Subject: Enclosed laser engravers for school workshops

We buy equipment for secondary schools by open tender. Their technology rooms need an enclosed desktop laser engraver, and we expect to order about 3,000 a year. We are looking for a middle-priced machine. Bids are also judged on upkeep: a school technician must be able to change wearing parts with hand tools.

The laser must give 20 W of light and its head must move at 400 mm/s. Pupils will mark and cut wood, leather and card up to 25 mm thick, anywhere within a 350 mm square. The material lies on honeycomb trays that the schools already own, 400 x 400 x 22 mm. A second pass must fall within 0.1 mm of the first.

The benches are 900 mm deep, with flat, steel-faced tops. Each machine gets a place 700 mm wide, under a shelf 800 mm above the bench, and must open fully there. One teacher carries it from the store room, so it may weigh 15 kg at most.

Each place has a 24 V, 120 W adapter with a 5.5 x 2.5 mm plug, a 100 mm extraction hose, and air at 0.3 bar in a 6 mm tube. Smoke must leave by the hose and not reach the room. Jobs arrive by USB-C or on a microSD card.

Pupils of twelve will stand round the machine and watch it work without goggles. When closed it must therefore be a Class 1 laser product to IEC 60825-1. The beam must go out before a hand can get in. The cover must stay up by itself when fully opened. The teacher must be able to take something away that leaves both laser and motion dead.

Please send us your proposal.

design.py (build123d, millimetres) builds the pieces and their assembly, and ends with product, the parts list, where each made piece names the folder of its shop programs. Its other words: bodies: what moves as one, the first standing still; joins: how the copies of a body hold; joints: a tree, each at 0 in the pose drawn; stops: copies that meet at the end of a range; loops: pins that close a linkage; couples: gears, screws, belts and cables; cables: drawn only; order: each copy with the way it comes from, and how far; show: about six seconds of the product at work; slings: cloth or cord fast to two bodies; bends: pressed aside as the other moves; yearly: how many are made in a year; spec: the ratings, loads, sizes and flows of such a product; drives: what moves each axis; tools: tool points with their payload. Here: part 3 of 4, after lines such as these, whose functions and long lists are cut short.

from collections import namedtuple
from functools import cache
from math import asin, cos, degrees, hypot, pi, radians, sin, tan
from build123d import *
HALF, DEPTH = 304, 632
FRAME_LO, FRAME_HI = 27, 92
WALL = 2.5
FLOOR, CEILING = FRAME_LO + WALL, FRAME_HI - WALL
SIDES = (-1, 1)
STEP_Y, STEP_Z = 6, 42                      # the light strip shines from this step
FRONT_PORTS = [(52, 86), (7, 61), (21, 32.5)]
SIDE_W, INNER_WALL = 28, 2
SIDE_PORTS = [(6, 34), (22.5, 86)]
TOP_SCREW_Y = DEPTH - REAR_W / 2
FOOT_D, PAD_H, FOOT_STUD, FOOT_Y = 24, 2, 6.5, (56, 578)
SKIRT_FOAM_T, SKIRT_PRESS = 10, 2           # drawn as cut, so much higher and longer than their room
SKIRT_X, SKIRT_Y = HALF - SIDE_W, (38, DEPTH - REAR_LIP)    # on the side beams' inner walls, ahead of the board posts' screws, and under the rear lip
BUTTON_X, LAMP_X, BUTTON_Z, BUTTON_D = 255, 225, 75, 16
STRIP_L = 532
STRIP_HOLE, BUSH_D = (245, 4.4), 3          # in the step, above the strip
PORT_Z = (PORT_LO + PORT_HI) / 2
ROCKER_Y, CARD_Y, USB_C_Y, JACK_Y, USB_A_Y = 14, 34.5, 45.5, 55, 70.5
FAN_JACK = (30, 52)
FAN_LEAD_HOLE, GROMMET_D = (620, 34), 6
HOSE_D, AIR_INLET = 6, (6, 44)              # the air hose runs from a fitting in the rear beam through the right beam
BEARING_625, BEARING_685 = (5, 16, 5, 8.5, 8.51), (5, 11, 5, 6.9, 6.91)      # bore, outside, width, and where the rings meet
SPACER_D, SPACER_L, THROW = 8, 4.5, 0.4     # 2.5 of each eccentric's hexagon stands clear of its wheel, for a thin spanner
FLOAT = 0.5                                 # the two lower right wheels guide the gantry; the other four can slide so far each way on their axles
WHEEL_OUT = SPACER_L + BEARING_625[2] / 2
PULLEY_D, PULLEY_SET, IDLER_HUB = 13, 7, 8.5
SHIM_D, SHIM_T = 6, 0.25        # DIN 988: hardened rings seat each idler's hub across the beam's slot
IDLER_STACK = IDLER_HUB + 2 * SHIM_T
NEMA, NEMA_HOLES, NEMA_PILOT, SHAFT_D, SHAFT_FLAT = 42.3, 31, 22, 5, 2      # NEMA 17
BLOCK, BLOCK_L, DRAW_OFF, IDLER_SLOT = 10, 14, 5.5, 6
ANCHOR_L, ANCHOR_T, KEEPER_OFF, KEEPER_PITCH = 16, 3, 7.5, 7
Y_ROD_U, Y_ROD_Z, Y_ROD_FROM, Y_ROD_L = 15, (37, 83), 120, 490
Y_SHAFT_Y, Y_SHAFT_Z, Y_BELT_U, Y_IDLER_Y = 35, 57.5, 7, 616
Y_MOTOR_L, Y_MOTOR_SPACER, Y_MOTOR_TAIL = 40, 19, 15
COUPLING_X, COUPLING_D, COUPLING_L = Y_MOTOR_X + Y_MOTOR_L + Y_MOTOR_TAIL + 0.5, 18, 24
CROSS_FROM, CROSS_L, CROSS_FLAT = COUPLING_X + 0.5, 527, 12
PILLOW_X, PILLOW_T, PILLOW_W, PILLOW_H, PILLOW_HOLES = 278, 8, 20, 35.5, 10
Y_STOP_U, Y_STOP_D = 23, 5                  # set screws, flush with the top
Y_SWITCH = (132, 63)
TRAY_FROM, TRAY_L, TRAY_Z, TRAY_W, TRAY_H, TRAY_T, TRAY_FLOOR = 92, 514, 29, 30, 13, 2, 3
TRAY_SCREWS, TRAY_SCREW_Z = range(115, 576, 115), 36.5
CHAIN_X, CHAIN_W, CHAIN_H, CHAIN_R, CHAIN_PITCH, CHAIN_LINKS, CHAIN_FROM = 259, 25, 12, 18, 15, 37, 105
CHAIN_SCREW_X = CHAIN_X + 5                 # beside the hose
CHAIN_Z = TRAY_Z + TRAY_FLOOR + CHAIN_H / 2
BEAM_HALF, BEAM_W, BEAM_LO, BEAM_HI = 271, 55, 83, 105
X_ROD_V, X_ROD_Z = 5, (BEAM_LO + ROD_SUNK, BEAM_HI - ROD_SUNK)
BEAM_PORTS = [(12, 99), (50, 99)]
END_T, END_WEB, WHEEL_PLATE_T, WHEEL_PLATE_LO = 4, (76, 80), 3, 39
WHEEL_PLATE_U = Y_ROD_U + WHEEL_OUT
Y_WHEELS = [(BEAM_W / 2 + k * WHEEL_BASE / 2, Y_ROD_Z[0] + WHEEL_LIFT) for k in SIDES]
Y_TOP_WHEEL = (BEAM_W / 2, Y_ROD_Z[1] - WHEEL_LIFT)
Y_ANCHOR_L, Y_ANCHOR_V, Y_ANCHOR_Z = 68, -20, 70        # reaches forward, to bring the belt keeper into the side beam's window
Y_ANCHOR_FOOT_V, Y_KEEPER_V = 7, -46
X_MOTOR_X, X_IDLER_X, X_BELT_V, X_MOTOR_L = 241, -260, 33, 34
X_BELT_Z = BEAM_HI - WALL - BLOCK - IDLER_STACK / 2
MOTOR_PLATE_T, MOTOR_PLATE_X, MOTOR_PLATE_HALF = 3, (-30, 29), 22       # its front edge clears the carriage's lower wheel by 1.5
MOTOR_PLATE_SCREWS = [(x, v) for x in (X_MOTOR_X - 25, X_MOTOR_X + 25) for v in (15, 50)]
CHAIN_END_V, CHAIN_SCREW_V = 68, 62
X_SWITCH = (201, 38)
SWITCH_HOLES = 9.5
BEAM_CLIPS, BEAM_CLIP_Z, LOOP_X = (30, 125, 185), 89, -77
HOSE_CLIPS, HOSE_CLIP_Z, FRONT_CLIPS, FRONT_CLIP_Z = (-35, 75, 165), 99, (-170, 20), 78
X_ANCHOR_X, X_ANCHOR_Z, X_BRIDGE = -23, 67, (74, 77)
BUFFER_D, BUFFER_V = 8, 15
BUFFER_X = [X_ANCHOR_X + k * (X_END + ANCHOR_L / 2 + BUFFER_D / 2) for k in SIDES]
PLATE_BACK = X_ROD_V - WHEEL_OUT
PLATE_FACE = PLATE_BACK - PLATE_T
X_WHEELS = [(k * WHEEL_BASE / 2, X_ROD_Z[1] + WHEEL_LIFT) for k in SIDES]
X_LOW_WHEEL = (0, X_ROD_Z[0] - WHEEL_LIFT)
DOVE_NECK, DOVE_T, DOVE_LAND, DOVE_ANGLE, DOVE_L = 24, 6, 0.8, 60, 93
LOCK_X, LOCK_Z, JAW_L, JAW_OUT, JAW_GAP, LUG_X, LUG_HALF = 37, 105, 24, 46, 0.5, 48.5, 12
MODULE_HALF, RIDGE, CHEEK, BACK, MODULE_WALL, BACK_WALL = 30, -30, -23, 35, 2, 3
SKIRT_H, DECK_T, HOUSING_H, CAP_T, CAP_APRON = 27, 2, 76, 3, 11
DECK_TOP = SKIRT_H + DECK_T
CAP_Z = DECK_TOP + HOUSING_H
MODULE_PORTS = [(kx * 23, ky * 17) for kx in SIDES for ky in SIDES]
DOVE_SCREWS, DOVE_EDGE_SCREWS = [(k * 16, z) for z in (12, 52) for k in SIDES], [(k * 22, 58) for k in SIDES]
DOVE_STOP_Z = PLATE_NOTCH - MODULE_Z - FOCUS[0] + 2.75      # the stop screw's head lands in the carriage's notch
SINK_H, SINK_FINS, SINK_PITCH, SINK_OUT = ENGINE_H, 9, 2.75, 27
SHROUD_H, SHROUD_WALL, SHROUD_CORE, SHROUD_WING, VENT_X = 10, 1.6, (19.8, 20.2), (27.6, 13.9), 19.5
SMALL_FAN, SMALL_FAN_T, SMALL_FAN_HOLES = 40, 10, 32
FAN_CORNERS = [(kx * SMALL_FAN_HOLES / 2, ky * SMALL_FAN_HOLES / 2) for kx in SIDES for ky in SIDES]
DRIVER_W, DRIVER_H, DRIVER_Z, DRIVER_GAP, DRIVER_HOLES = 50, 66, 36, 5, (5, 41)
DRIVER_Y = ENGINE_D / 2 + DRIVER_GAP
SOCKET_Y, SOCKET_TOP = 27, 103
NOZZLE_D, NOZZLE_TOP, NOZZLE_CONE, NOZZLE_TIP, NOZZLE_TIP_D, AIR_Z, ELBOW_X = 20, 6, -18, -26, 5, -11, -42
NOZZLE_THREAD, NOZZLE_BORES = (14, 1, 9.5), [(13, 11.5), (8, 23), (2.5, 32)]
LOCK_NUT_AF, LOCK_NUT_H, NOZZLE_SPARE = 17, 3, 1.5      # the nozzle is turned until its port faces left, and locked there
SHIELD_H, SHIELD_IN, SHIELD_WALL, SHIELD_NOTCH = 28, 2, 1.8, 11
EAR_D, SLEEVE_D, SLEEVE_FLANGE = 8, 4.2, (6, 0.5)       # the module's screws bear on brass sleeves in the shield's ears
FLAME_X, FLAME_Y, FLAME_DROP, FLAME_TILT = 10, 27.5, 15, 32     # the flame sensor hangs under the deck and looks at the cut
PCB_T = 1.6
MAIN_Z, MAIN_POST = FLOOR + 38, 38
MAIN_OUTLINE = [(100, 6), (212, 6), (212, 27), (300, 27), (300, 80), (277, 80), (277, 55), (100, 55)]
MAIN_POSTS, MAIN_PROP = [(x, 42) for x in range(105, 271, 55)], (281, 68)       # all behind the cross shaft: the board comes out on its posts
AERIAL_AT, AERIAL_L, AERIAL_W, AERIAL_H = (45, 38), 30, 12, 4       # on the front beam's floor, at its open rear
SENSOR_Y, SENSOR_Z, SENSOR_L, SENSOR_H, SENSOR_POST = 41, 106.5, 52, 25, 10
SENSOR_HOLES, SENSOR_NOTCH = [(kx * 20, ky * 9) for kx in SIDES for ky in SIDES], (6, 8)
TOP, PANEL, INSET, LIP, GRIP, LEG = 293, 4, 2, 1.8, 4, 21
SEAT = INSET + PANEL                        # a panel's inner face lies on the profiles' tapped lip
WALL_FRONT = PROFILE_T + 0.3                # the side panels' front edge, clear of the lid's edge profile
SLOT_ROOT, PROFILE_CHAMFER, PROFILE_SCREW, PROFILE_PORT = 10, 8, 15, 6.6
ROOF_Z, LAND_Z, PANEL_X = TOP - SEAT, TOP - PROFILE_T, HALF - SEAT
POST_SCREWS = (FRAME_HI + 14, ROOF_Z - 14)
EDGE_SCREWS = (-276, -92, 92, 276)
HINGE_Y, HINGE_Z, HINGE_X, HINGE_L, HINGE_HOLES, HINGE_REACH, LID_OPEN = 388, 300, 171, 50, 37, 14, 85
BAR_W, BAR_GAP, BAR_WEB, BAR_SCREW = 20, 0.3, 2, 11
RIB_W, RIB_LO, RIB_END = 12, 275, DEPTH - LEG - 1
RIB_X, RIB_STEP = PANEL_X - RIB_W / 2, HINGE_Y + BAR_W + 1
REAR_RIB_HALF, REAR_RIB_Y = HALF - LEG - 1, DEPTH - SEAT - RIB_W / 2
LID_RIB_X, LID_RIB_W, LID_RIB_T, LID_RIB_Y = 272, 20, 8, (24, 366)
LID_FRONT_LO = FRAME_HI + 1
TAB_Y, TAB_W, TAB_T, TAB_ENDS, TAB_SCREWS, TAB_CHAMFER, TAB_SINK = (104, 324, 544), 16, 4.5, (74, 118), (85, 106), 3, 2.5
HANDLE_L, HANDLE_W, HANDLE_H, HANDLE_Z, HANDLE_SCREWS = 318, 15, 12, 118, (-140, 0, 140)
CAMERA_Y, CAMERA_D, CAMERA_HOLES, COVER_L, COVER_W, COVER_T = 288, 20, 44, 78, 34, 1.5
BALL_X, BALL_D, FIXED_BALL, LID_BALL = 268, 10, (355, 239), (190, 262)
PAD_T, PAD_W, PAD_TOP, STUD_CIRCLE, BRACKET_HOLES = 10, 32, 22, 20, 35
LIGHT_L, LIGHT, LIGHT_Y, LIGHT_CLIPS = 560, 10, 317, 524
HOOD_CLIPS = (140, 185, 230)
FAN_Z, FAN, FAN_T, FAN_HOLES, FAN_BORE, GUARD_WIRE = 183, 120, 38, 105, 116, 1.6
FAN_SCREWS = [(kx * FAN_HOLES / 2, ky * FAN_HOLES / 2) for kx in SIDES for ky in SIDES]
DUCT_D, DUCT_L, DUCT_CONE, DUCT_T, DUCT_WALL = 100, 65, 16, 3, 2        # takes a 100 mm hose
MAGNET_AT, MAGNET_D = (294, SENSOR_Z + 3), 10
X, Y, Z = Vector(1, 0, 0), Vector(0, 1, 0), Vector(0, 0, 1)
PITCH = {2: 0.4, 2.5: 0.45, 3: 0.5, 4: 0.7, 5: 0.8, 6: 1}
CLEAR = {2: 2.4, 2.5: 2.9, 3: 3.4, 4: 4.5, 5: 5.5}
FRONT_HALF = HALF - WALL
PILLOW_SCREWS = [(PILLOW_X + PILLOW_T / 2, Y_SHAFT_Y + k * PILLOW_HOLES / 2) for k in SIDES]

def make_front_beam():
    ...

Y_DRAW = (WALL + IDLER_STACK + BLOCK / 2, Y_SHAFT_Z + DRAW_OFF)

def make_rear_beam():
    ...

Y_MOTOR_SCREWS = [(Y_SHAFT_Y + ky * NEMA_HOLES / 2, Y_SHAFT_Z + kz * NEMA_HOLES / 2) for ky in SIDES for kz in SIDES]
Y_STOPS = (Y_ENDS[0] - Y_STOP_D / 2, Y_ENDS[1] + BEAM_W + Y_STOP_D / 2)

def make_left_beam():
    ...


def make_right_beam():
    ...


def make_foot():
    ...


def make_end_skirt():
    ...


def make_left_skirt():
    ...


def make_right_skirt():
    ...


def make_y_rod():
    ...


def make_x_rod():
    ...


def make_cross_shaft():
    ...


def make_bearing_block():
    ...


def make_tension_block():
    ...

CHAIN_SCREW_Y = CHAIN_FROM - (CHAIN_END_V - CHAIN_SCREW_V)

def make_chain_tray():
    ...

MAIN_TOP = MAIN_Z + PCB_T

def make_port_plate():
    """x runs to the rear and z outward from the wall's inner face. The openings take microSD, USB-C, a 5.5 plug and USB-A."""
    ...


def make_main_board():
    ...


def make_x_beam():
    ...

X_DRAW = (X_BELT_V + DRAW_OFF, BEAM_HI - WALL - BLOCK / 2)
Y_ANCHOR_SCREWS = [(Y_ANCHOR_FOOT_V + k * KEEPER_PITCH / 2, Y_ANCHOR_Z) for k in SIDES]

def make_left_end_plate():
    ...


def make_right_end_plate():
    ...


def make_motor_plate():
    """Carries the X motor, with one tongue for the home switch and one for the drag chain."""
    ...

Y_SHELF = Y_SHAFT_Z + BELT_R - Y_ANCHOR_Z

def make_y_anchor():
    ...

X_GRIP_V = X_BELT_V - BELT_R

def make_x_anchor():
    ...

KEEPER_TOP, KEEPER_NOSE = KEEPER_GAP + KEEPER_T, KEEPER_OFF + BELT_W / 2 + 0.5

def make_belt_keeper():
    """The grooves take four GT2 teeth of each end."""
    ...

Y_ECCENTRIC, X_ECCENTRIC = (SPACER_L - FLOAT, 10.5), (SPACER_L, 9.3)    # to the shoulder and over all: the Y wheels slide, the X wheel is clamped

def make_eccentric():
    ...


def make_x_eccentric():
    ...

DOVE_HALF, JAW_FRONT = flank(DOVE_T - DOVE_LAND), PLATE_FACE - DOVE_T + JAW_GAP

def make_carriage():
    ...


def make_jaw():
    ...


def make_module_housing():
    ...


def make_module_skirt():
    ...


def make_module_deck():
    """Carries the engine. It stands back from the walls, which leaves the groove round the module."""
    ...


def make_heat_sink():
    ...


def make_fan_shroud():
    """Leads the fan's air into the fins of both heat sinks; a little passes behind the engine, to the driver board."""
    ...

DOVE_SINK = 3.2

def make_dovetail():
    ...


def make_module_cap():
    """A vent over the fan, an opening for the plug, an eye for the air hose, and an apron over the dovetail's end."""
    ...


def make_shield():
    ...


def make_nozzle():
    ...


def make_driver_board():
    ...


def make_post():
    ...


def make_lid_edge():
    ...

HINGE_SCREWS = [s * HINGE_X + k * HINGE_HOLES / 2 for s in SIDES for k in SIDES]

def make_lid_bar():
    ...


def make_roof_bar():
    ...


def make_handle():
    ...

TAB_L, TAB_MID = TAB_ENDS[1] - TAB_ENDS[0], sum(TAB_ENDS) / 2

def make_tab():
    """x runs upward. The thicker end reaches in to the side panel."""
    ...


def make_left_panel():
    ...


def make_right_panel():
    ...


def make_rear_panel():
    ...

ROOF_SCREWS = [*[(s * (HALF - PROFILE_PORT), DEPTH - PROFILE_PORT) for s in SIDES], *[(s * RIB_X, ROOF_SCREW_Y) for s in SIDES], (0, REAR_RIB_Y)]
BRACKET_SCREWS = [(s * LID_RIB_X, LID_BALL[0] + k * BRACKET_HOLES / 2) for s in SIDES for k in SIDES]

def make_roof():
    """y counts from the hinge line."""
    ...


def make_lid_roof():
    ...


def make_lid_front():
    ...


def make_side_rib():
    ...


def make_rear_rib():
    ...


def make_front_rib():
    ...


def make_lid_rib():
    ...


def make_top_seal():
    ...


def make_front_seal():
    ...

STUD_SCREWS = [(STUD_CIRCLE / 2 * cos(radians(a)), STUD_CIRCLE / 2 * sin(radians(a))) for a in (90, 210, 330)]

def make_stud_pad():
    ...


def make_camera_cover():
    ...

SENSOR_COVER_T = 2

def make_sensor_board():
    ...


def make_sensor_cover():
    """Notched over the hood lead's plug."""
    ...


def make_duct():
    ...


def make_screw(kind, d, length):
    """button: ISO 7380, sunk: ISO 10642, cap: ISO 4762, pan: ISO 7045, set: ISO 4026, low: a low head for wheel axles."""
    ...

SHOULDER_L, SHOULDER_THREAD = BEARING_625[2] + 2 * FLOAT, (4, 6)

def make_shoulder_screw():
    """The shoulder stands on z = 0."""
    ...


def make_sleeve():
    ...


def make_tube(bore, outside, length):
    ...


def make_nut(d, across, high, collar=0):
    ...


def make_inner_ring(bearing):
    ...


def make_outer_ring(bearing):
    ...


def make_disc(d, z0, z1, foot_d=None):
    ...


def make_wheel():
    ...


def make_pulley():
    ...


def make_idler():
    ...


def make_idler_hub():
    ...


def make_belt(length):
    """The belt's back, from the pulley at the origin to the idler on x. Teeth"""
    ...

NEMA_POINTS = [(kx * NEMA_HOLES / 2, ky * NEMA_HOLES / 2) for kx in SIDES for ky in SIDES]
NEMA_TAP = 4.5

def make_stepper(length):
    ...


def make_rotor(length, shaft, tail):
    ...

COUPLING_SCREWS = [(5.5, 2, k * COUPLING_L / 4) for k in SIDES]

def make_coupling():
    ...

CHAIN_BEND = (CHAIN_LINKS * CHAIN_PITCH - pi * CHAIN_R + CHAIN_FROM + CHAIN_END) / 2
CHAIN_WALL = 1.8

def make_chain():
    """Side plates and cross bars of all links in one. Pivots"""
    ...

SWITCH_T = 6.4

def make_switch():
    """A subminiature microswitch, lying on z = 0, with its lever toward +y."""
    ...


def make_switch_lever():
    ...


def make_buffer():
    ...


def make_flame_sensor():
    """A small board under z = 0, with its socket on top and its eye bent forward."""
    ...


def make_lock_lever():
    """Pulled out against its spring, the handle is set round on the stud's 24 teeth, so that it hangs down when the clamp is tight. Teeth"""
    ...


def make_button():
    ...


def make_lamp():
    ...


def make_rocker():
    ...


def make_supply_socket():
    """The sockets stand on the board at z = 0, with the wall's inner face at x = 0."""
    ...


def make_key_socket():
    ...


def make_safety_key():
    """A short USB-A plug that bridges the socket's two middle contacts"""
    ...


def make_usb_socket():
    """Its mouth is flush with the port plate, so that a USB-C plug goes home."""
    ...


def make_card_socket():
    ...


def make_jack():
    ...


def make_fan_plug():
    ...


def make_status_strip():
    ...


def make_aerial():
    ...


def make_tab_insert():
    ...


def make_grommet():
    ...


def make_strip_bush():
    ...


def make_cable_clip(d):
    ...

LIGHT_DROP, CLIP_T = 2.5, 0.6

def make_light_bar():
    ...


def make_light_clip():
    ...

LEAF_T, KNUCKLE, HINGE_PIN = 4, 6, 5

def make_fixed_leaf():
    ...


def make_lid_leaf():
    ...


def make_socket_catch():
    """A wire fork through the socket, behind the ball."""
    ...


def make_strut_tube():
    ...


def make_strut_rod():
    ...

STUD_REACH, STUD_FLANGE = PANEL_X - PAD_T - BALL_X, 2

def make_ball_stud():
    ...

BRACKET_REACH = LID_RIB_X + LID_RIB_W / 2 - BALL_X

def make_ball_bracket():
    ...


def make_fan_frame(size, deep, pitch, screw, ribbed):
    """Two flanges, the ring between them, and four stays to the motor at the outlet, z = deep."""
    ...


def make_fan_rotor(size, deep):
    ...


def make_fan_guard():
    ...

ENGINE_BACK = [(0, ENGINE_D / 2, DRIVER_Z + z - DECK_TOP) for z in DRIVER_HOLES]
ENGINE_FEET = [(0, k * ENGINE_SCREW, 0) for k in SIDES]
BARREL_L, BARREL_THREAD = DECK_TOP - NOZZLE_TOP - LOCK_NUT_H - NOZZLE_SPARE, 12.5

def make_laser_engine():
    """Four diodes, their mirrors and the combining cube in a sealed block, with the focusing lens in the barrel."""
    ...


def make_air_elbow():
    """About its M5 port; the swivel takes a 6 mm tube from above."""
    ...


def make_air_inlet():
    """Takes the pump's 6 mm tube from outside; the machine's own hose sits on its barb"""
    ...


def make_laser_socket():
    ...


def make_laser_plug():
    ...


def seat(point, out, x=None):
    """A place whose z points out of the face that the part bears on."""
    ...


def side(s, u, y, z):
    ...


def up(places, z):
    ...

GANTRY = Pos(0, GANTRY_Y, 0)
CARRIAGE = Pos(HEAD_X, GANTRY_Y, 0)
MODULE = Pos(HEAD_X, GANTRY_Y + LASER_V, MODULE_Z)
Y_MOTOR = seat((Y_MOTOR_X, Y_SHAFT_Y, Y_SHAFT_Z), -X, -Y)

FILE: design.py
X_MOTOR = GANTRY * seat((X_MOTOR_X, X_BELT_V, BEAM_LO - MOTOR_PLATE_T), Z, Y)
PULLEYS = [*[seat(side(s, Y_BELT_U, Y_SHAFT_Y, Y_SHAFT_Z), -s * X, s * Y) for s in SIDES], GANTRY * seat((X_MOTOR_X, X_BELT_V, X_BELT_Z), Z, Y)]
IDLERS = [*[seat(side(s, Y_BELT_U, Y_IDLER_Y, Y_SHAFT_Z), -s * X) for s in SIDES], GANTRY * seat((X_IDLER_X, X_BELT_V, X_BELT_Z), -Z)]
IDLER_SEATS = [*[seat(side(s, 0, Y_IDLER_Y, Y_SHAFT_Z), s * X) for s in SIDES], GANTRY * seat((X_IDLER_X, X_BELT_V, BEAM_HI), Z)]
COUPLING = seat((COUPLING_X, Y_SHAFT_Y, Y_SHAFT_Z), X, -Z)
PILLOW = seat((PILLOW_X, Y_SHAFT_Y, Y_SHAFT_Z), -X, -Y)
AXLES = [*[GANTRY * seat(side(s, WHEEL_PLATE_U, v, z), s * X) for s in SIDES for v, z in Y_WHEELS], *[CARRIAGE * seat((x, PLATE_BACK, z), Y) for x, z in X_WHEELS]]
SET_AXLES = [*[GANTRY * seat(side(s, WHEEL_PLATE_U, *Y_TOP_WHEEL), s * X, Y) for s in SIDES], CARRIAGE * seat((X_LOW_WHEEL[0], PLATE_BACK, X_LOW_WHEEL[1]), Y, X)]
ECCENTRICS = [p * Pos(THROW, 0, 0) for p in SET_AXLES]
WHEELS = AXLES + ECCENTRICS
AXLE_END = SPACER_L + BEARING_625[2]
ECCENTRIC_WASHERS = up(SET_AXLES[:2], Y_ECCENTRIC[1]) + up(SET_AXLES[2:], AXLE_END)
KEEPERS = [*[GANTRY * seat(side(s, Y_BELT_U + KEEPER_OFF, Y_KEEPER_V, Y_ANCHOR_Z + Y_SHELF), -Z, s * X) for s in SIDES],
           CARRIAGE * seat((X_ANCHOR_X, X_GRIP_V, X_BELT_Z - KEEPER_OFF), Y, Z)]
SWITCHES = [seat(side(1, SIDE_W, *Y_SWITCH), -X, Z), GANTRY * seat((*X_SWITCH, BEAM_LO - MOTOR_PLATE_T), -Z, -Y)]
FLAME = MODULE * Pos(0, FLAME_Y, SKIRT_H - FLAME_DROP)
INLET_AT = seat(side(1, AIR_INLET[0], DEPTH, AIR_INLET[1]), Y, X)
PORTS = seat((FRONT_HALF, 0, PORT_Z), X, Y)
SENSOR = seat((PANEL_X, SENSOR_Y, SENSOR_Z), -X, -Y)
SENSOR_POSTS = [SENSOR * Pos(x, y, PCB_T) for x, y in SENSOR_HOLES]
LIGHTS = [*[Pos(s * RIB_X, LIGHT_Y, RIB_LO) for s in SIDES], Pos(0, REAR_RIB_Y, RIB_LO) * Rot(0, 0, 90)]
LIGHT_CLIP_AT = [p * Pos(0, k * LIGHT_CLIPS / 2, 0) for p in LIGHTS for k in SIDES]
PADS = [seat((s * PANEL_X, *FIXED_BALL), -s * X, -s * Y) for s in SIDES]
STRUT_WAY = Vector(0, FIXED_BALL[0] - LID_BALL[0], FIXED_BALL[1] - LID_BALL[1]).normalized()
STRUT_ENDS = [seat((s * BALL_X, *ball), k * STRUT_WAY, s * X) for ball, k in ((LID_BALL, 1), (FIXED_BALL, -1)) for s in SIDES]
HINGES = [Pos(s * HINGE_X, HINGE_Y, HINGE_Z) for s in SIDES]
FAN_AT = seat((0, DEPTH - INSET, FAN_Z), Y, X)
GUARD_AT = seat((0, DEPTH - SEAT, FAN_Z), -Y, X)
SMALL_FAN_AT = MODULE * seat((0, 0, DECK_TOP + SINK_H + SHROUD_H + SMALL_FAN_T), -Z, X)
JACK_AT = seat((FAN_JACK[0], DEPTH, FAN_JACK[1]), Y)
BUTTON_AT = seat((BUTTON_X, 0, BUTTON_Z), -Y, X)
ACROSS = lambda x: seat((x, 0, 0), X, Y)            # a flat piece that stands parallel to the sides
FACING = lambda y: seat((0, y, 0), -Y, X)           # and one that faces the front

AT = {
    # frame
    "Front beam": [Pos()],
    "Rear beam": [Pos(0, DEPTH, 0)],
    "Left beam": [Pos(-HALF, 0, 0)],
    "Right beam": [Pos(HALF, 0, 0)],
    "Corner screw": [seat(side(s, 0, y, z), s * X) for s in SIDES for y, z in FRONT_PORTS],
    "Rear screw": [seat(side(s, u, DEPTH, z), Y) for s in SIDES for u, z in SIDE_PORTS],
    "Top screw": [Pos(side(s, Y_ROD_U, TOP_SCREW_Y, FRAME_HI)) for s in SIDES],
    "Foot": [Pos(side(s, Y_ROD_U, y, FRAME_LO)) for s in SIDES for y in FOOT_Y],
    "Foot pad": [Pos(side(s, Y_ROD_U, y, PAD_H)) for s in SIDES for y in FOOT_Y],
    "End skirt": [FACING(SKIRT_Y[0]), FACING(SKIRT_Y[1] + SKIRT_FOAM_T)],
    "Left skirt": [ACROSS(-SKIRT_X)],
    "Right skirt": [ACROSS(SKIRT_X - SKIRT_FOAM_T)],
    "Y rod": [seat(side(s, Y_ROD_U, Y_ROD_FROM, z), Y) for s in SIDES for z in Y_ROD_Z],
    "Y stop screw": [Pos(side(s, Y_STOP_U, y, FRAME_HI)) for s in SIDES for y in Y_STOPS],

    "Chain tray": [Pos(HALF - SIDE_W, TRAY_FROM, TRAY_Z)],
    "Tray screw": [seat(side(1, SIDE_W + TRAY_T, y, TRAY_SCREW_Z), -X) for y in TRAY_SCREWS],
    "Drag chain": [Pos(CHAIN_X, CHAIN_BEND, CHAIN_Z + CHAIN_R)],
    "Chain screw": [Pos(CHAIN_SCREW_X, CHAIN_SCREW_Y, TRAY_Z + TRAY_FLOOR + CHAIN_WALL)],
    "Chain bolt": [GANTRY * Pos(CHAIN_SCREW_X, CHAIN_SCREW_V, BEAM_LO)],
    "Chain nut": [GANTRY * seat((CHAIN_SCREW_X, CHAIN_SCREW_V, BEAM_LO - MOTOR_PLATE_T - CHAIN_WALL), -Z)],
    "Air inlet": [INLET_AT],
    # belt drives
    "Y motor": [Y_MOTOR],
    "Y rotor": [Y_MOTOR],
    "Motor spacer": [seat(side(-1, WALL, y, z), X) for y, z in Y_MOTOR_SCREWS],
    "Y motor screw": [seat(side(-1, 0, y, z), -X) for y, z in Y_MOTOR_SCREWS],
    "Coupling": [COUPLING],
    "Coupling screw": [COUPLING * seat(p, Y) for p in COUPLING_SCREWS],
    "Cross shaft": [Pos(CROSS_FROM, Y_SHAFT_Y, Y_SHAFT_Z)],
    "Bearing block": [PILLOW],
    "Block screw": [seat((x, y, FRAME_LO), -Z) for x, y in PILLOW_SCREWS],
    "Shaft bearing outer": up([PILLOW], -BEARING_685[2]),
    "Shaft bearing inner": up([PILLOW], -BEARING_685[2]),
    "Pulley": PULLEYS,
    "Pulley screw": [p * seat((SHAFT_FLAT + 4, 0, PULLEY_SET), X) for p in PULLEYS],
    "Idler": IDLERS,
    "Idler hub": IDLERS,
    "Idler shim": [p * Pos(0, 0, z) for p in IDLERS for z in (-IDLER_STACK / 2, IDLER_HUB / 2)],
    "Idler washer": IDLER_SEATS,
    "Y idler screw": up(IDLER_SEATS[:2], 0.5),
    "X idler screw": up(IDLER_SEATS[2:], 0.5),
    "X idler nut": up(IDLERS[2:], IDLER_STACK / 2),
    "Tension block": [*[seat(side(s, WALL + IDLER_STACK, Y_IDLER_Y, Y_SHAFT_Z), -s * X, -s * Y) for s in SIDES], GANTRY * Pos(X_IDLER_X, X_BELT_V, BEAM_HI - WALL - BLOCK)],
    "Y draw screw": [seat(side(s, Y_DRAW[0], DEPTH, Y_DRAW[1]), Y) for s in SIDES],
    "X draw screw": [GANTRY * seat((-BEAM_HALF - END_T, *X_DRAW), -X)],
    "Y belt": [seat(side(s, Y_BELT_U, Y_SHAFT_Y, Y_SHAFT_Z), X, Y) for s in SIDES],
    "X belt": [GANTRY * seat((X_MOTOR_X, X_BELT_V, X_BELT_Z), Z, -X)],
    "Y anchor": [GANTRY * seat(side(s, WHEEL_PLATE_U, Y_ANCHOR_V, Y_ANCHOR_Z), Z, s * X) for s in SIDES],
    "X anchor": [CARRIAGE * Pos(X_ANCHOR_X, 0, 0)],
    "Anchor screw": [*[GANTRY * seat(side(s, WHEEL_PLATE_U - ANCHOR_T, v, z), s * X) for s in SIDES for v, z in Y_ANCHOR_SCREWS],
                     *[CARRIAGE * seat((X_ANCHOR_X + k * KEEPER_PITCH / 2, PLATE_BACK + ANCHOR_T, X_ANCHOR_Z), Y) for k in SIDES]],
    "Belt keeper": KEEPERS,
    "Keeper screw": [p * Pos(0, k * KEEPER_PITCH / 2, KEEPER_TOP) for p in KEEPERS for k in SIDES],
    # wheels
    "Wheel": up(WHEELS, WHEEL_OUT),
    "Wheel bearing outer": up(WHEELS, SPACER_L),
    "Wheel bearing inner": up(WHEELS, SPACER_L),
    "Wheel spacer": AXLES[4:],
    "Shoulder screw": up(AXLES[:2], SPACER_L - FLOAT),
    "Y axle screw": up(AXLES[2:4], AXLE_END),
    "X axle screw": up(AXLES[4:], AXLE_END),
    "Eccentric": ECCENTRICS[:2],
    "X eccentric": ECCENTRICS[2:],
    "Eccentric washer": ECCENTRIC_WASHERS,
    "Y eccentric screw": up(ECCENTRIC_WASHERS[:2], 0.5),
    "X eccentric screw": up(ECCENTRIC_WASHERS[2:], 0.5),
    # gantry
    "X beam": [GANTRY],
    "X rod": [GANTRY * seat((-BEAM_HALF, X_ROD_V, z), X) for z in X_ROD_Z],
    "Left end plate": [GANTRY * Pos(-BEAM_HALF, 0, 0)],
    "Right end plate": [GANTRY * Pos(BEAM_HALF, 0, 0)],
    "End plate screw": [GANTRY * seat((s * (BEAM_HALF + END_T), v, z), s * X) for s in SIDES for v, z in BEAM_PORTS],
    "Motor plate": [GANTRY * Pos(X_MOTOR_X, X_BELT_V, BEAM_LO - MOTOR_PLATE_T)],
    "Motor plate screw": [GANTRY * seat((x, v, BEAM_LO - MOTOR_PLATE_T), -Z) for x, v in MOTOR_PLATE_SCREWS],
    "X motor": [X_MOTOR],
    "X rotor": [X_MOTOR],
    "X motor screw": [X_MOTOR * Pos(x, y, MOTOR_PLATE_T) for x, y in NEMA_POINTS],
    "Buffer": [GANTRY * seat((x, BUFFER_V, BEAM_LO), -Z) for x in BUFFER_X],
    "Home switch": SWITCHES,
    "Switch lever": SWITCHES,
    "Switch screw": [p * Pos(k * SWITCH_HOLES / 2, -2.5, SWITCH_T) for p in SWITCHES for k in SIDES],
    "Hose clip": [GANTRY * seat((x, BEAM_W, HOSE_CLIP_Z), Y, X) for x in HOSE_CLIPS],
    "Beam clip": [GANTRY * seat((x, BEAM_W, BEAM_CLIP_Z), Y, X) for x in BEAM_CLIPS] + [seat((x, WALL, FRONT_CLIP_Z), Y, X) for x in FRONT_CLIPS],
    # carriage and laser module
    "Carriage": [CARRIAGE],
    "Jaw": [CARRIAGE * Pos(0, 0, LOCK_Z)],
    "Jaw spring": [CARRIAGE * seat((LOCK_X, PLATE_FACE, LOCK_Z), -Y)],
    "Lock lever": [CARRIAGE * seat((LOCK_X, JAW_FRONT, LOCK_Z), -Y, -Z)],
    "Module housing": up([MODULE], DECK_TOP),
    "Module skirt": [MODULE],
    "Module deck": up([MODULE], SKIRT_H),
    "Module cap": up([MODULE], CAP_Z),
    "Cap screw": [MODULE * Pos(x, y, CAP_Z + CAP_T) for x, y in MODULE_PORTS],
    "Shield": [MODULE],
    "Shield sleeve": [MODULE * Pos(x, y, 0) for x, y in MODULE_PORTS],
    "Module screw": [MODULE * seat((x, y, -SHIELD_WALL - SLEEVE_FLANGE[1]), -Z) for x, y in MODULE_PORTS],
    "Dovetail": [MODULE * Pos(0, BACK, 0)],
    "Dovetail screw": [MODULE * seat((x, BACK + DOVE_T - DOVE_SINK, z), Y) for x, z in DOVE_SCREWS],
    "Dovetail edge screw": [MODULE * seat((x, BACK + DOVE_T, z), Y) for x, z in DOVE_EDGE_SCREWS],
    "Focus stop screw": [MODULE * seat((0, BACK + DOVE_T, DOVE_STOP_Z), Y)],
    "Laser engine": up([MODULE], DECK_TOP),
    "Heat sink": [MODULE * Pos(0, 0, DECK_TOP) * Rot(0, 0, a) for a in (0, 180)],
    "Deck screw": [MODULE * seat((x, y, SKIRT_H), -Z) for x, y, *_ in FAN_CORNERS + ENGINE_FEET],
    "Fan shroud": up([MODULE], DECK_TOP + SINK_H + SHROUD_H),
    "Module fan": [SMALL_FAN_AT],
    "Module fan rotor": [SMALL_FAN_AT],
    "Module fan screw": [SMALL_FAN_AT * seat((x, y, 0), -Z) for x, y in FAN_CORNERS],
    "Driver board": [MODULE * seat((0, DRIVER_Y, DRIVER_Z), Y, -X)],
    "Driver spacer": [MODULE * Pos(0, 0, DECK_TOP) * seat(p, Y) for p in ENGINE_BACK],
    "Driver screw": [MODULE * Pos(0, DRIVER_GAP + PCB_T, DECK_TOP) * seat(p, Y) for p in ENGINE_BACK],
    "Laser socket": [MODULE * Pos(0, SOCKET_Y, SOCKET_TOP)],
    "Laser plug": [MODULE * Pos(0, SOCKET_Y, SOCKET_TOP)],
    "Flame sensor": [FLAME],
    "Flame sensor spacer": [FLAME * Pos(FLAME_X, 0, 0)],
    "Flame sensor screw": [FLAME * seat((FLAME_X, 0, -PCB_T), -Z)],
    "Nozzle nut": up([MODULE], NOZZLE_TOP),
    "Nozzle": [MODULE],
    "Air elbow": [MODULE * Pos(-NOZZLE_D / 2, 0, AIR_Z)],
    # controls
    "Main board": [Pos(*MAIN_OUTLINE[0], MAIN_Z)],
    "Board post": [Pos(x, y, FLOOR) * Rot(0, 0, 30) for x, y in [*MAIN_POSTS, MAIN_PROP]],
    "Board screw": [Pos(x, y, MAIN_TOP) for x, y in MAIN_POSTS],
    "Board post screw": [seat((x, y, FRAME_LO), -Z) for x, y in [*MAIN_POSTS, MAIN_PROP]],
    "Card socket": [Pos(FRONT_HALF, CARD_Y, MAIN_TOP)],
    "USB socket": [Pos(FRONT_HALF, USB_C_Y, MAIN_TOP)],
    "Supply socket": [Pos(FRONT_HALF, JACK_Y, MAIN_TOP)],
    "Key socket": [Pos(FRONT_HALF, USB_A_Y, MAIN_TOP)],
    "Safety key": [Pos(FRONT_HALF, USB_A_Y, MAIN_TOP)],
    "Port plate": [PORTS],
    "Rocker switch": [PORTS * Pos(ROCKER_Y, 0, WALL)],
    "Start button": [BUTTON_AT],
    "Button nut": up([BUTTON_AT], -WALL - 3),
    "Lamp": [seat((LAMP_X, WALL + 1, BUTTON_Z), -Y, X)],
    "Status strip": [Pos(-STRIP_L / 2, STEP_Y / 2 + 0.3, STEP_Z - 2)],
    "Strip bush": [Pos(*STRIP_HOLE, STEP_Z + WALL)],
    "Aerial": [Pos(*AERIAL_AT, FLOOR)],
    "Grommet": [seat(side(1, SIDE_W, *FAN_LEAD_HOLE), X), MODULE * Pos(-FLAME_X, FLAME_Y, SKIRT_H)],
    "Fan socket": [JACK_AT],
    "Fan socket nut": up([JACK_AT], -WALL - 4),
    "Fan plug": up([JACK_AT], 2),
    "Sensor board": [SENSOR],
    "Sensor post": SENSOR_POSTS,
    "Sensor cover": up([SENSOR], PCB_T + SENSOR_POST),
    "Sensor screw": [p * seat((0, 0, -PCB_T - PANEL), -Z) for p in SENSOR_POSTS],
    "Sensor cover screw": up(SENSOR_POSTS, SENSOR_POST + SENSOR_COVER_T),
    # hood
    "Left panel": [ACROSS(-PANEL_X - PANEL)],
    "Right panel": [ACROSS(PANEL_X)],
    "Rear panel": [FACING(DEPTH - INSET)],
    "Roof": [Pos(0, HINGE_Y, ROOF_Z)],
    "Side rib": [ACROSS(s * RIB_X - RIB_W / 2) for s in SIDES],
    "Rear rib": [FACING(DEPTH - SEAT)],
    "Front rib": [seat((s * RIB_X, WALL_FRONT, FRAME_HI), Y, Z) for s in SIDES],
    "Top seal": [seat((s * (RIB_X + PANEL / 2), LEG + 1, LAND_Z), Z, Y) for s in SIDES],
    "Front seal": [seat((s * (RIB_X + PANEL / 2), WALL_FRONT, LID_FRONT_LO), -Y, Z) for s in SIDES],
    "Post": [Pos(s * HALF, DEPTH, FRAME_HI) * Rot(0, 0, a) for s, a in zip(SIDES, (-90, 180))],
    "Post screw": [*[seat(side(s, PROFILE_SCREW, DEPTH, z), Y) for s in SIDES for z in POST_SCREWS],
                   *[seat(side(s, 0, DEPTH - PROFILE_SCREW, z), s * X) for s in SIDES for z in POST_SCREWS]],
    "Roof bar": [Pos(0, HINGE_Y, TOP)],
    "Roof bar screw": [Pos(x, HINGE_Y + BAR_SCREW, TOP) for x in EDGE_SCREWS],
    "Bar end screw": [Pos(s * RIB_X, HINGE_Y + BAR_SCREW, TOP) for s in SIDES],
    "Roof screw": [Pos(x, y, ROOF_Z + PANEL) for x, y in ROOF_SCREWS],
    "Tab": [seat(side(s, 0, y, TAB_MID), s * X, Z) for s in SIDES for y in TAB_Y],
    "Tab insert": [seat(side(s, INSET, y, TAB_SCREWS[1]), s * X) for s in SIDES for y in TAB_Y],
    "Tab screw": [seat(side(s, TAB_SINK - TAB_T, y, z), s * X) for s in SIDES for y in TAB_Y for z in TAB_SCREWS],
    "Light bar": LIGHTS,
    "Light clip": LIGHT_CLIP_AT,
    "Light clip screw": [p * seat((0, 0, -CLIP_T), -Z) for p in LIGHT_CLIP_AT],
    "Lead clip": [seat((RIB_X, WALL_FRONT + PANEL, z), Y, Z) for z in HOOD_CLIPS],
    "Stud pad": PADS,
    "Ball stud": up(PADS, PAD_T),
    "Stud screw": [p * Pos(x, y, PAD_T + STUD_FLANGE) for p in PADS for x, y in STUD_SCREWS],
    "Exhaust fan": [FAN_AT],
    "Exhaust rotor": [FAN_AT],
    "Fan guard": [GUARD_AT],
    "Duct": up([FAN_AT], FAN_T),
    "Fan screw": [GUARD_AT * Pos(x, y, GUARD_WIRE) for x, y in FAN_SCREWS],
    "Fan nut": [FAN_AT * Pos(x, y, FAN_T + DUCT_T) for x, y in FAN_SCREWS],
    "Fixed leaf": HINGES,
    "Hinge screw": [Pos(x, HINGE_Y + k * HINGE_REACH, TOP + LEAF_T) for k in SIDES for x in HINGE_SCREWS],
    "Strut tube": STRUT_ENDS[:2],
    "Strut rod": STRUT_ENDS[2:],
    "Socket catch": STRUT_ENDS,
    # lid
    "Lid leaf": [p * Rot(0, 0, 180) for p in HINGES],
    "Lid roof": [Pos(0, 0, ROOF_Z)],
    "Lid front": [FACING(SEAT)],
    "Lid edge": [seat((0, 0, TOP), -X, Y)],
    "Lid bar": [Pos(0, HINGE_Y, TOP) * Rot(0, 0, 180)],
    "Lid screw": [*[Pos(x, y, TOP) for y in (HINGE_Y - BAR_SCREW, PROFILE_SCREW) for x in EDGE_SCREWS], *[seat((x, 0, TOP - PROFILE_SCREW), -Y) for x in EDGE_SCREWS]],
    "Lid rib": [seat((s * LID_RIB_X, LID_RIB_Y[0], ROOF_Z - LID_RIB_T), Z, Y) for s in SIDES],
    "Ball bracket": [seat((s * (BALL_X + BRACKET_REACH), *LID_BALL), -s * X, -s * Y) for s in SIDES],
    "Bracket screw": [Pos(x, y, ROOF_Z + PANEL) for x, y in BRACKET_SCREWS],
    "Handle": [Pos(0, INSET, HANDLE_Z)],
    "Handle screw": [seat((x, SEAT, HANDLE_Z), Y) for x in HANDLE_SCREWS],
    "Camera cover": [Pos(0, CAMERA_Y, ROOF_Z + PANEL)],
    "Lid magnet": [seat((MAGNET_AT[0], INSET, MAGNET_AT[1]), Y)],
}

# Screws on the moving axes, in pulleys and idlers, and the stop screws go in with thread-locking compound
SCREWS = {
    "Corner screw": ("sunk", 3, 12), "Rear screw": ("sunk", 3, 12), "Top screw": ("sunk", 3, 8), "Y stop screw": ("set", Y_STOP_D, 16),
    "Tray screw": ("pan", 2, 4), "Chain screw": ("button", 3, 5), "Chain bolt": ("button", 3, 8), "Y motor screw": ("button", 3, 25), "Coupling screw": ("cap", 3, 8),
    "Block screw": ("sunk", 3, 10), "Pulley screw": ("set", 3, 4), "Y idler screw": ("button", 3, 20), "X idler screw": ("button", 3, 25),
    "Y draw screw": ("button", 3, 20), "X draw screw": ("sunk", 3, 20), "Anchor screw": ("button", 3, 6), "Keeper screw": ("button", 3, 6),
    "Y axle screw": ("low", 5, 12), "X axle screw": ("low", 5, 16), "Y eccentric screw": ("button", 3, 14), "X eccentric screw": ("button", 3, 16),
    "End plate screw": ("sunk", 3, 12), "Motor plate screw": ("button", 3, 6), "X motor screw": ("sunk", 3, 6), "Switch screw": ("pan", 2, 10),
    "Flame sensor screw": ("button", 3, 20), "Cap screw": ("sunk", 2.5, 8), "Module screw": ("cap", 2.5, 40), "Dovetail screw": ("cap", 3, 6), "Dovetail edge screw": ("sunk", 2.5, 10),
    "Focus stop screw": ("cap", 3, 5), "Deck screw": ("button", 3, 8), "Module fan screw": ("button", 3, 25), "Driver screw": ("button", 2.5, 12),
    "Board screw": ("button", 3, 6), "Board post screw": ("sunk", 3, 8), "Sensor screw": ("button", 3, 10), "Sensor cover screw": ("button", 3, 6),
    "Post screw": ("button", 4, 10), "Roof bar screw": ("button", 4, 10), "Bar end screw": ("button", 4, 18), "Roof screw": ("button", 4, 12),
    "Tab screw": ("button", 4, 8), "Light clip screw": ("button", 3, 8), "Stud screw": ("button", 3, 10), "Fan screw": ("pan", 4, 55),
    "Hinge screw": ("sunk", 4, 14), "Lid screw": ("button", 4, 10), "Bracket screw": ("button", 4, 16), "Handle screw": ("button", 4, 8)}


def screws(name):
    return [p * make_screw(*SCREWS[name]) for p in AT[name]]


def placed(name, piece):
    return [p * piece for p in AT[name]]


if __name__ == "__main__":
    assembly = Compound(children=[
        *placed("Front beam", make_front_beam()),  # Front beam
        *placed("Rear beam", make_rear_beam()),  # Rear beam
        *placed("Left beam", make_left_beam()),  # Left beam
        *placed("Right beam", make_right_beam()),  # Right beam
        *screws("Corner screw"),  # Corner screw
        *screws("Rear screw"),  # Rear screw
        *screws("Top screw"),  # Top screw
        *placed("Foot", make_foot()),  # Foot
        *placed("Foot pad", make_disc(FOOT_D, -PAD_H, 0, FOOT_D - 3.8)),  # Foot pad
        *placed("End skirt", make_end_skirt()),  # End skirt
        *placed("Left skirt", make_left_skirt()),  # Left skirt
        *placed("Right skirt", make_right_skirt()),  # Right skirt
        *placed("Y rod", make_y_rod()),  # Y rod
        *screws("Y stop screw"),  # Y stop screw
        *placed("Chain tray", make_chain_tray()),  # Chain tray
        *screws("Tray screw"),  # Tray screw
        *placed("Drag chain", make_chain()),  # Drag chain
        *screws("Chain screw"),  # Chain screw
        *screws("Chain bolt"),  # Chain bolt
        *placed("Chain nut", make_nut(3, 5.5, 2.4)),  # Chain nut
        *placed("Air inlet", make_air_inlet()),  # Air inlet
        *placed("Y motor", make_stepper(Y_MOTOR_L)),  # Y motor
        *placed("Y rotor", make_rotor(Y_MOTOR_L, Y_MOTOR_SPACER - 1, Y_MOTOR_TAIL)),  # Y rotor
        *placed("Motor spacer", make_tube(3.2, 6, Y_MOTOR_SPACER)),  # Motor spacer
        *screws("Y motor screw"),  # Y motor screw
        *placed("Coupling", make_coupling()),  # Coupling
        *screws("Coupling screw"),  # Coupling screw
        *placed("Cross shaft", make_cross_shaft()),  # Cross shaft
        *placed("Bearing block", make_bearing_block()),  # Bearing block
        *screws("Block screw"),  # Block screw
        *placed("Shaft bearing outer", make_outer_ring(BEARING_685)),  # Shaft bearing outer
        *placed("Shaft bearing inner", make_inner_ring(BEARING_685)),  # Shaft bearing inner
        *placed("Pulley", make_pulley()),  # Pulley
        *screws("Pulley screw"),  # Pulley screw
        *placed("Idler", make_idler()),  # Idler
        *placed("Idler hub", make_idler_hub()),  # Idler hub
        *placed("Idler shim", make_tube(3, SHIM_D, SHIM_T)),  # Idler shim
        *placed("Idler washer", make_tube(3.2, 7, 0.5)),  # Idler washer
        *screws("Y idler screw"),  # Y idler screw
        *screws("X idler screw"),  # X idler screw
        *placed("X idler nut", make_nut(3, 5.5, 2.4)),  # X idler nut
        *placed("Tension block", make_tension_block()),  # Tension block
        *screws("Y draw screw"),  # Y draw screw
        *screws("X draw screw"),  # X draw screw
        *placed("Y belt", make_belt(Y_IDLER_Y - Y_SHAFT_Y)),  # Y belt
        *placed("X belt", make_belt(X_MOTOR_X - X_IDLER_X)),  # X belt
        *placed("Y anchor", make_y_anchor()),  # Y anchor
        *placed("X anchor", make_x_anchor()),  # X anchor
        *screws("Anchor screw"),  # Anchor screw
        *placed("Belt keeper", make_belt_keeper()),  # Belt keeper
        *screws("Keeper screw"),  # Keeper screw
        *placed("Wheel", make_wheel()),  # Wheel
        *placed("Wheel bearing outer", make_outer_ring(BEARING_625)),  # Wheel bearing outer
        *placed("Wheel bearing inner", make_inner_ring(BEARING_625)),  # Wheel bearing inner
        *placed("Wheel spacer", make_tube(5.1, SPACER_D, SPACER_L)),  # Wheel spacer
        *placed("Shoulder screw", make_shoulder_screw()),  # Shoulder screw
        *screws("Y axle screw"),  # Y axle screw
        *screws("X axle screw"),  # X axle screw
        *placed("Eccentric", make_eccentric()),  # Eccentric
        *placed("X eccentric", make_x_eccentric()),  # X eccentric
        *placed("Eccentric washer", make_tube(3.2, 7, 0.5)),  # Eccentric washer
        *screws("Y eccentric screw"),  # Y eccentric screw
        *screws("X eccentric screw"),  # X eccentric screw
        *placed("X beam", make_x_beam()),  # X beam
        *placed("X rod", make_x_rod()),  # X rod
        *placed("Left end plate", make_left_end_plate()),  # Left end plate
        *placed("Right end plate", make_right_end_plate()),  # Right end plate
        *screws("End plate screw"),  # End plate screw
        *placed("Motor plate", make_motor_plate()),  # Motor plate
        *screws("Motor plate screw"),  # Motor plate screw
        *placed("X motor", make_stepper(X_MOTOR_L)),  # X motor
        *placed("X rotor", make_rotor(X_MOTOR_L, 19, -1)),  # X rotor
        *screws("X motor screw"),  # X motor screw
        *placed("Buffer", make_buffer()),  # Buffer
        *placed("Home switch", make_switch()),  # Home switch
        *placed("Switch lever", make_switch_lever()),  # Switch lever
        *screws("Switch screw"),  # Switch screw
        *placed("Hose clip", make_cable_clip(HOSE_D)),  # Hose clip
        *placed("Beam clip", make_cable_clip(4.5)),  # Beam clip
        *placed("Carriage", make_carriage()),  # Carriage
        *placed("Jaw", make_jaw()),  # Jaw
        *placed("Jaw spring", make_tube(5.3, 10, 0.5)),  # Jaw spring
        *placed("Lock lever", make_lock_lever()),  # Lock lever
        *placed("Module housing", make_module_housing()),  # Module housing
        *placed("Module skirt", make_module_skirt()),  # Module skirt
        *placed("Module deck", make_module_deck()),  # Module deck
        *placed("Module cap", make_module_cap()),  # Module cap
        *screws("Cap screw"),  # Cap screw
        *placed("Shield", make_shield()),  # Shield
        *placed("Shield sleeve", make_sleeve()),  # Shield sleeve
        *screws("Module screw"),  # Module screw
        *placed("Dovetail", make_dovetail()),  # Dovetail
        *screws("Dovetail screw"),  # Dovetail screw
        *screws("Dovetail edge screw"),  # Dovetail edge screw
        *screws("Focus stop screw"),  # Focus stop screw
        *placed("Laser engine", make_laser_engine()),  # Laser engine
        *placed("Heat sink", make_heat_sink()),  # Heat sink
        *screws("Deck screw"),  # Deck screw
        *placed("Fan shroud", make_fan_shroud()),  # Fan shroud
        *placed("Module fan", make_fan_frame(SMALL_FAN, SMALL_FAN_T, SMALL_FAN_HOLES, CLEAR[3], False)),  # Module fan
        *placed("Module fan rotor", make_fan_rotor(SMALL_FAN, SMALL_FAN_T)),  # Module fan rotor
        *screws("Module fan screw"),  # Module fan screw
        *placed("Driver board", make_driver_board()),  # Driver board
        *placed("Driver spacer", make_tube(2.7, 5, DRIVER_GAP)),  # Driver spacer
        *screws("Driver screw"),  # Driver screw
        *placed("Laser socket", make_laser_socket()),  # Laser socket
        *placed("Laser plug", make_laser_plug()),  # Laser plug
        *placed("Flame sensor", make_flame_sensor()),  # Flame sensor
        *placed("Flame sensor spacer", make_tube(3.2, 6, FLAME_DROP)),  # Flame sensor spacer
        *screws("Flame sensor screw"),  # Flame sensor screw
        *placed("Nozzle nut", make_nut(NOZZLE_THREAD[0], LOCK_NUT_AF, LOCK_NUT_H)),  # Nozzle nut
        *placed("Nozzle", make_nozzle()),  # Nozzle
        *placed("Air elbow", make_air_elbow()),  # Air elbow
        *placed("Main board", make_main_board()),  # Main board

        *placed("Board post", make_nut(3, 4.7, MAIN_POST)),  # Board post
        *screws("Board screw"),  # Board screw
        *screws("Board post screw"),  # Board post screw
        *placed("Card socket", make_card_socket()),  # Card socket
        *placed("USB socket", make_usb_socket()),  # USB socket
        *placed("Supply socket", make_supply_socket()),  # Supply socket
        *placed("Key socket", make_key_socket()),  # Key socket
        *placed("Safety key", make_safety_key()),  # Safety key
        *placed("Port plate", make_port_plate()),  # Port plate
        *placed("Rocker switch", make_rocker()),  # Rocker switch
        *placed("Start button", make_button()),  # Start button
        *placed("Button nut", make_nut(BUTTON_D, 19, 3)),  # Button nut
        *placed("Lamp", make_lamp()),  # Lamp
        *placed("Status strip", make_status_strip()),  # Status strip
        *placed("Strip bush", make_strip_bush()),  # Strip bush
        *placed("Aerial", make_aerial()),  # Aerial
        *placed("Grommet", make_grommet()),  # Grommet
        *placed("Fan socket", make_jack()),  # Fan socket
        *placed("Fan socket nut", make_nut(8, 13, 4)),  # Fan socket nut
        *placed("Fan plug", make_fan_plug()),  # Fan plug
        *placed("Sensor board", make_sensor_board()),  # Sensor board
        *placed("Sensor post", make_nut(3, 4.7, SENSOR_POST)),  # Sensor post
        *placed("Sensor cover", make_sensor_cover()),  # Sensor cover
        *screws("Sensor screw"),  # Sensor screw
        *screws("Sensor cover screw"),  # Sensor cover screw
        *placed("Left panel", make_left_panel()),  # Left panel
        *placed("Right panel", make_right_panel()),  # Right panel
        *placed("Rear panel", make_rear_panel()),  # Rear panel
        *placed("Roof", make_roof()),  # Roof
        *placed("Side rib", make_side_rib()),  # Side rib
        *placed("Rear rib", make_rear_rib()),  # Rear rib
        *placed("Front rib", make_front_rib()),  # Front rib
        *placed("Top seal", make_top_seal()),  # Top seal
        *placed("Front seal", make_front_seal()),  # Front seal
        *placed("Post", make_post()),  # Post
        *screws("Post screw"),  # Post screw
        *placed("Roof bar", make_roof_bar()),  # Roof bar
        *screws("Roof bar screw"),  # Roof bar screw
        *screws("Bar end screw"),  # Bar end screw
        *screws("Roof screw"),  # Roof screw
        *placed("Tab", make_tab()),  # Tab
        *placed("Tab insert", make_tab_insert()),  # Tab insert
        *screws("Tab screw"),  # Tab screw
        *placed("Light bar", make_light_bar()),  # Light bar
        *placed("Light clip", make_light_clip()),  # Light clip
        *screws("Light clip screw"),  # Light clip screw
        *placed("Lead clip", make_cable_clip(2)),  # Lead clip
        *placed("Stud pad", make_stud_pad()),  # Stud pad
        *placed("Ball stud", make_ball_stud()),  # Ball stud
        *screws("Stud screw"),  # Stud screw
        *placed("Exhaust fan", make_fan_frame(FAN, FAN_T, FAN_HOLES, CLEAR[4], True)),  # Exhaust fan
        *placed("Exhaust rotor", make_fan_rotor(FAN, FAN_T)),  # Exhaust rotor
        *placed("Fan guard", make_fan_guard()),  # Fan guard
        *placed("Duct", make_duct()),  # Duct
        *screws("Fan screw"),  # Fan screw
        *placed("Fan nut", make_nut(4, 7, 3.2, 1.8)),  # Fan nut
        *placed("Fixed leaf", make_fixed_leaf()),  # Fixed leaf
        *screws("Hinge screw"),  # Hinge screw
        *placed("Strut tube", make_strut_tube()),  # Strut tube
        *placed("Strut rod", make_strut_rod()),  # Strut rod
        *placed("Socket catch", make_socket_catch()),  # Socket catch
        *placed("Lid leaf", make_lid_leaf()),  # Lid leaf
        *placed("Lid roof", make_lid_roof()),  # Lid roof
        *placed("Lid front", make_lid_front()),  # Lid front
        *placed("Lid edge", make_lid_edge()),  # Lid edge
        *placed("Lid bar", make_lid_bar()),  # Lid bar
        *screws("Lid screw"),  # Lid screw
        *placed("Lid rib", make_lid_rib()),  # Lid rib
        *placed("Ball bracket", make_ball_bracket()),  # Ball bracket
        *screws("Bracket screw"),  # Bracket screw
        *placed("Handle", make_handle()),  # Handle
        *screws("Handle screw"),  # Handle screw
        *placed("Camera cover", make_camera_cover()),  # Camera cover
        *placed("Lid magnet", make_disc(MAGNET_D, 0, PANEL)),  # Lid magnet
    ])


# ================================================================ the product
def copies(name, *numbers):
    return [f"{name}-{k}" for k in numbers or range(1, len(AT[name]) + 1)]


def every(*names):
    return [c for name in names for c in copies(name)]


def place_of(copy):
    name, _, k = copy.rpartition("-")
    return AT[name][int(k) - 1]


def xyz(v):
    return [round(c, 4) + 0.0 for c in Vector(v)]


def spot(place, *point):
    return xyz((place * Pos(*point)).position)


def axis_of(copy):
    return xyz(Plane(place_of(copy)).z_dir)


def thread(d, start, end, male=False, pitch=None):
    return {"male": male, "d": d, "pitch": pitch or PITCH[d], "from": xyz(start), "to": xyz(end)}


def made(name, material, finish, **more):
    return {name: {"folder": name.lower().replace(" ", "_"), "material": material, "finish": finish, **more}}


def bought(what, finish, material, grams, **more):
    return {"bought": what, "finish": finish, "material": material, "grams": grams, **more}


def screw_spec(kind, d, length):
    if kind == "low":
        return bought(f"low-head socket screw M{d}x{length}", "stainless steel", "stainless steel 304", 3, threads=[thread(d, (0, 0, 0), (0, 0, -length), True)])
    if (kind, length) == ("pan", 55):
        return bought(f"DIN 7985 pan head screw M{d}x{length}", "stainless steel", "stainless steel 304", 5, threads=[thread(d, (0, 0, 0), (0, 0, -length), True)])
    return {"bought": {"button": "ISO7380", "sunk": "ISO10642", "cap": "ISO4762", "pan": "ISO7045", "set": "ISO4026"}[kind] + f" M{d}x{length}", "finish": "stainless steel"}


EXTRUDED, SILVER, ORANGE, BLACK = "aluminium 6063-T6", "#d6d8db anodised aluminium", "clear #f26a10 plastic", "black plastic"
STEEL, ALUMINIUM = "mild steel S235", "aluminium 6061-T6"
MOTOR_THREADS = [thread(3, (x, y, 0), (x, y, -NEMA_TAP)) for x, y in NEMA_POINTS]
Y_STEPPER, X_STEPPER = "stepper motor NEMA 17 x 40, two shaft ends, 1.2 A 0.45 N m", "stepper motor NEMA 17 x 34, 1 A 0.28 N m"
GAS_SPRING, HINGE_UNIT, IDLER_UNIT = "gas spring 25 N, 258 long, with 10 mm ball sockets", "aluminium friction hinge 50 x 39, 0.4 N m, set by its pin's lock nut", "idler pulley for GT2 belt, 3 mm bore, on ball bearings"
EXHAUST, COOLER, MICROSWITCH = "fan 120 x 38 with brushless motor, 24 V 7 W", "fan 40 x 10 with brushless motor, 24 V 2.4 W", "microswitch with leaf lever 24 V 1 A"

PIECES = {name: screw_spec(*size) for name, size in SCREWS.items()}
for name in ("Front beam", "Rear beam", "Left beam", "Right beam", "X beam", "Left end plate", "Right end plate", "Chain tray", "Y anchor", "X anchor",
             "Belt keeper", "Carriage", "Module housing", "Module skirt", "Dovetail", "Heat sink", "Post", "Lid edge", "Lid bar", "Roof bar", "Handle"):
    PIECES |= made(name, EXTRUDED, SILVER)
for name in ("Foot", "Bearing block", "Tension block", "Tab"):
    PIECES |= made(name, ALUMINIUM, SILVER)
for name in ("Motor plate", "Module deck"):
    PIECES |= made(name, "aluminium 5052-H32", SILVER)
# the orange polycarbonate is a flame-retardant laser-shielding grade, ordered with an optical density of 4 at 450 nm
for name in ("Left panel", "Right panel", "Rear panel", "Roof", "Lid roof", "Lid front", "Side rib", "Rear rib", "Front rib", "Lid rib", "Stud pad"):
    PIECES |= made(name, "PC", ORANGE)
for name in ("Y rod", "X rod"):
    PIECES |= made(name, "hardened shaft steel", "polished steel")
for name in ("Main board", "Sensor board", "Driver board"):
    PIECES |= made(name, "FR4", BLACK)
for name in ("Port plate", "Module cap", "Fan shroud", "Duct"):
    PIECES |= made(name, "ABS", BLACK)
for name in ("Top seal", "Front seal"):
    PIECES |= made(name, "foam", "dark grey foam")
# the skirts' foam is a soft, flame-retardant, open-cell polyurethane of 60 pores an inch
for name in ("End skirt", "Left skirt", "Right skirt"):
    PIECES |= made(name, "foam", "grey foam")
PIECES |= {
    **made("Jaw", EXTRUDED, SILVER),
    **made("Cross shaft", "stainless steel 303", "stainless steel"),
    **made("Eccentric", "stainless steel 303", "stainless steel"),
    **made("X eccentric", "stainless steel 303", "stainless steel"),
    **made("Nozzle", ALUMINIUM, SILVER, threads=[thread(NOZZLE_THREAD[0], (0, 0, NOZZLE_TOP), (0, 0, NOZZLE_TOP - NOZZLE_THREAD[2]), pitch=NOZZLE_THREAD[1])]),
    **made("Camera cover", "aluminium 5052-H32", SILVER),
    **made("Sensor cover", "acrylic", BLACK),
    **made("Shield", "PC", "clear #d81e05 plastic"),
    "Foot pad": {"bought": "FOOT 24x2"},
    "Drag chain": bought("drag chain 8 x 20, R18, 37 links", BLACK, "PA6", 62),
    "Y motor": bought(Y_STEPPER, "black paint", STEEL, 220, threads=MOTOR_THREADS),
    "Y rotor": bought(Y_STEPPER, "steel", STEEL, 65),
    "X motor": bought(X_STEPPER, "black paint", STEEL, 175, threads=MOTOR_THREADS),
    "X rotor": bought(X_STEPPER, "steel", STEEL, 48),
    "Motor spacer": bought("spacer 3.2 x 6 x 19", "aluminium", ALUMINIUM, 1),
    "Wheel spacer": bought("spacer 5.1 x 8 x 4.5", "aluminium", ALUMINIUM, 0.4),
    "Flame sensor spacer": bought("spacer 3.2 x 6 x 15", "aluminium", ALUMINIUM, 0.8),
    "Shield sleeve": bought("flanged compression sleeve 2.7 x 4.2 x 1.8", "brass", "brass C360", 0.2),
    "Shoulder screw": bought("low-head shoulder screw 5 x 6, M4", "stainless steel", "stainless steel 304", 2,
                             threads=[thread(SHOULDER_THREAD[0], (0, 0, 0), (0, 0, -SHOULDER_THREAD[1]), True)]),
    "Driver spacer": bought("spacer 2.7 x 5 x 5", "aluminium", ALUMINIUM, 0.2),
    "Coupling": bought("clamp coupling 5 x 5", "aluminium", ALUMINIUM, 13, threads=[thread(3, (x, -0.5, z), (x, -7, z)) for x, _, z in COUPLING_SCREWS]),
    "Shaft bearing outer": {"bought": "BEARING 685"}, "Shaft bearing inner": {"bought": "BEARING 685"},
    "Wheel bearing outer": {"bought": "BEARING 625"}, "Wheel bearing inner": {"bought": "BEARING 625"},
    "Wheel": bought("grooved guide wheel 24 x 9 for a 6 mm rod", BLACK, "acetal (POM)", 2.5),
    "Pulley": bought("GT2 timing pulley, 16 teeth, 5 mm bore", "aluminium", ALUMINIUM, 3, threads=[thread(3, (PULLEY_D / 2, 0, PULLEY_SET), (SHAFT_D / 2, 0, PULLEY_SET))]),
    "Idler": bought(IDLER_UNIT, "aluminium", ALUMINIUM, 1.5), "Idler hub": bought(IDLER_UNIT, "steel", STEEL, 1),
    "Idler shim": bought("DIN 988 shim ring 3 x 6 x 0.25, hardened", "steel", "spring steel", 0.04),
    "Y belt": bought("GT2 timing belt 6 x 1194, glass cord", "black rubber", "rubber CR", 9),
    "X belt": bought("GT2 timing belt 6 x 1034, glass cord", "black rubber", "rubber CR", 8),
    "Idler washer": {"bought": "ISO7089 M3"}, "Eccentric washer": {"bought": "ISO7089 M3"}, "Jaw spring": {"bought": "DIN137 M5"},
    "X idler nut": {"bought": "ISO4032 M3"}, "Chain nut": {"bought": "ISO4032 M3"}, "Fan nut": {"bought": "ISO10511 M4"}, "Fan socket nut": {"bought": "ISO4035 M8x1"},
    "Buffer": bought("buffer 8 x 9 with M3 stud", BLACK, "PA6", 1, threads=[thread(3, (0, 0, 0), (0, 0, -4), True)]),
    "Home switch": bought(MICROSWITCH, BLACK, "PBT-GF30", 2), "Switch lever": bought(MICROSWITCH, "stainless steel", "stainless spring steel 301", 0.2, flexible=True),
    "Flame sensor": bought("infrared flame sensor module 3.3 V 0.05 W", BLACK, "FR4", 3),
    "Beam clip": bought("adhesive cable clip 5", "white plastic", "PA6", 0.3), "Lead clip": bought("adhesive cable clip 2.5", BLACK, "PA6", 0.2),
    "Hose clip": bought("adhesive hose clip 6", "white plastic", "PA6", 0.4),
    "Lock lever": bought("adjustable clamping lever M5 x 12, 24 positions", "chrome", "zinc", 12, threads=[thread(5, (0, 0, 0), (0, 0, -12), True)]),
    "Laser engine": bought("four-diode laser engine 450 nm, 20 W of light, 18 V 3.8 A, with a 47k thermistor", "copper", "copper", 210, threads=[
        *[thread(3, p, Vector(p) + 8 * Z) for p in ENGINE_FEET], *[thread(2.5, p, Vector(p) - 7 * Y) for p in ENGINE_BACK],
        thread(NOZZLE_THREAD[0], (0, 0, -BARREL_L), (0, 0, -BARREL_L - BARREL_THREAD), True, NOZZLE_THREAD[1])]),
    "Module fan": bought(COOLER, BLACK, "PBT-GF30", 11), "Module fan rotor": bought(COOLER, BLACK, "PBT-GF30", 5),
    "Exhaust fan": bought(EXHAUST, BLACK, "PBT-GF30", 170), "Exhaust rotor": bought(EXHAUST, BLACK, "PBT-GF30", 90),
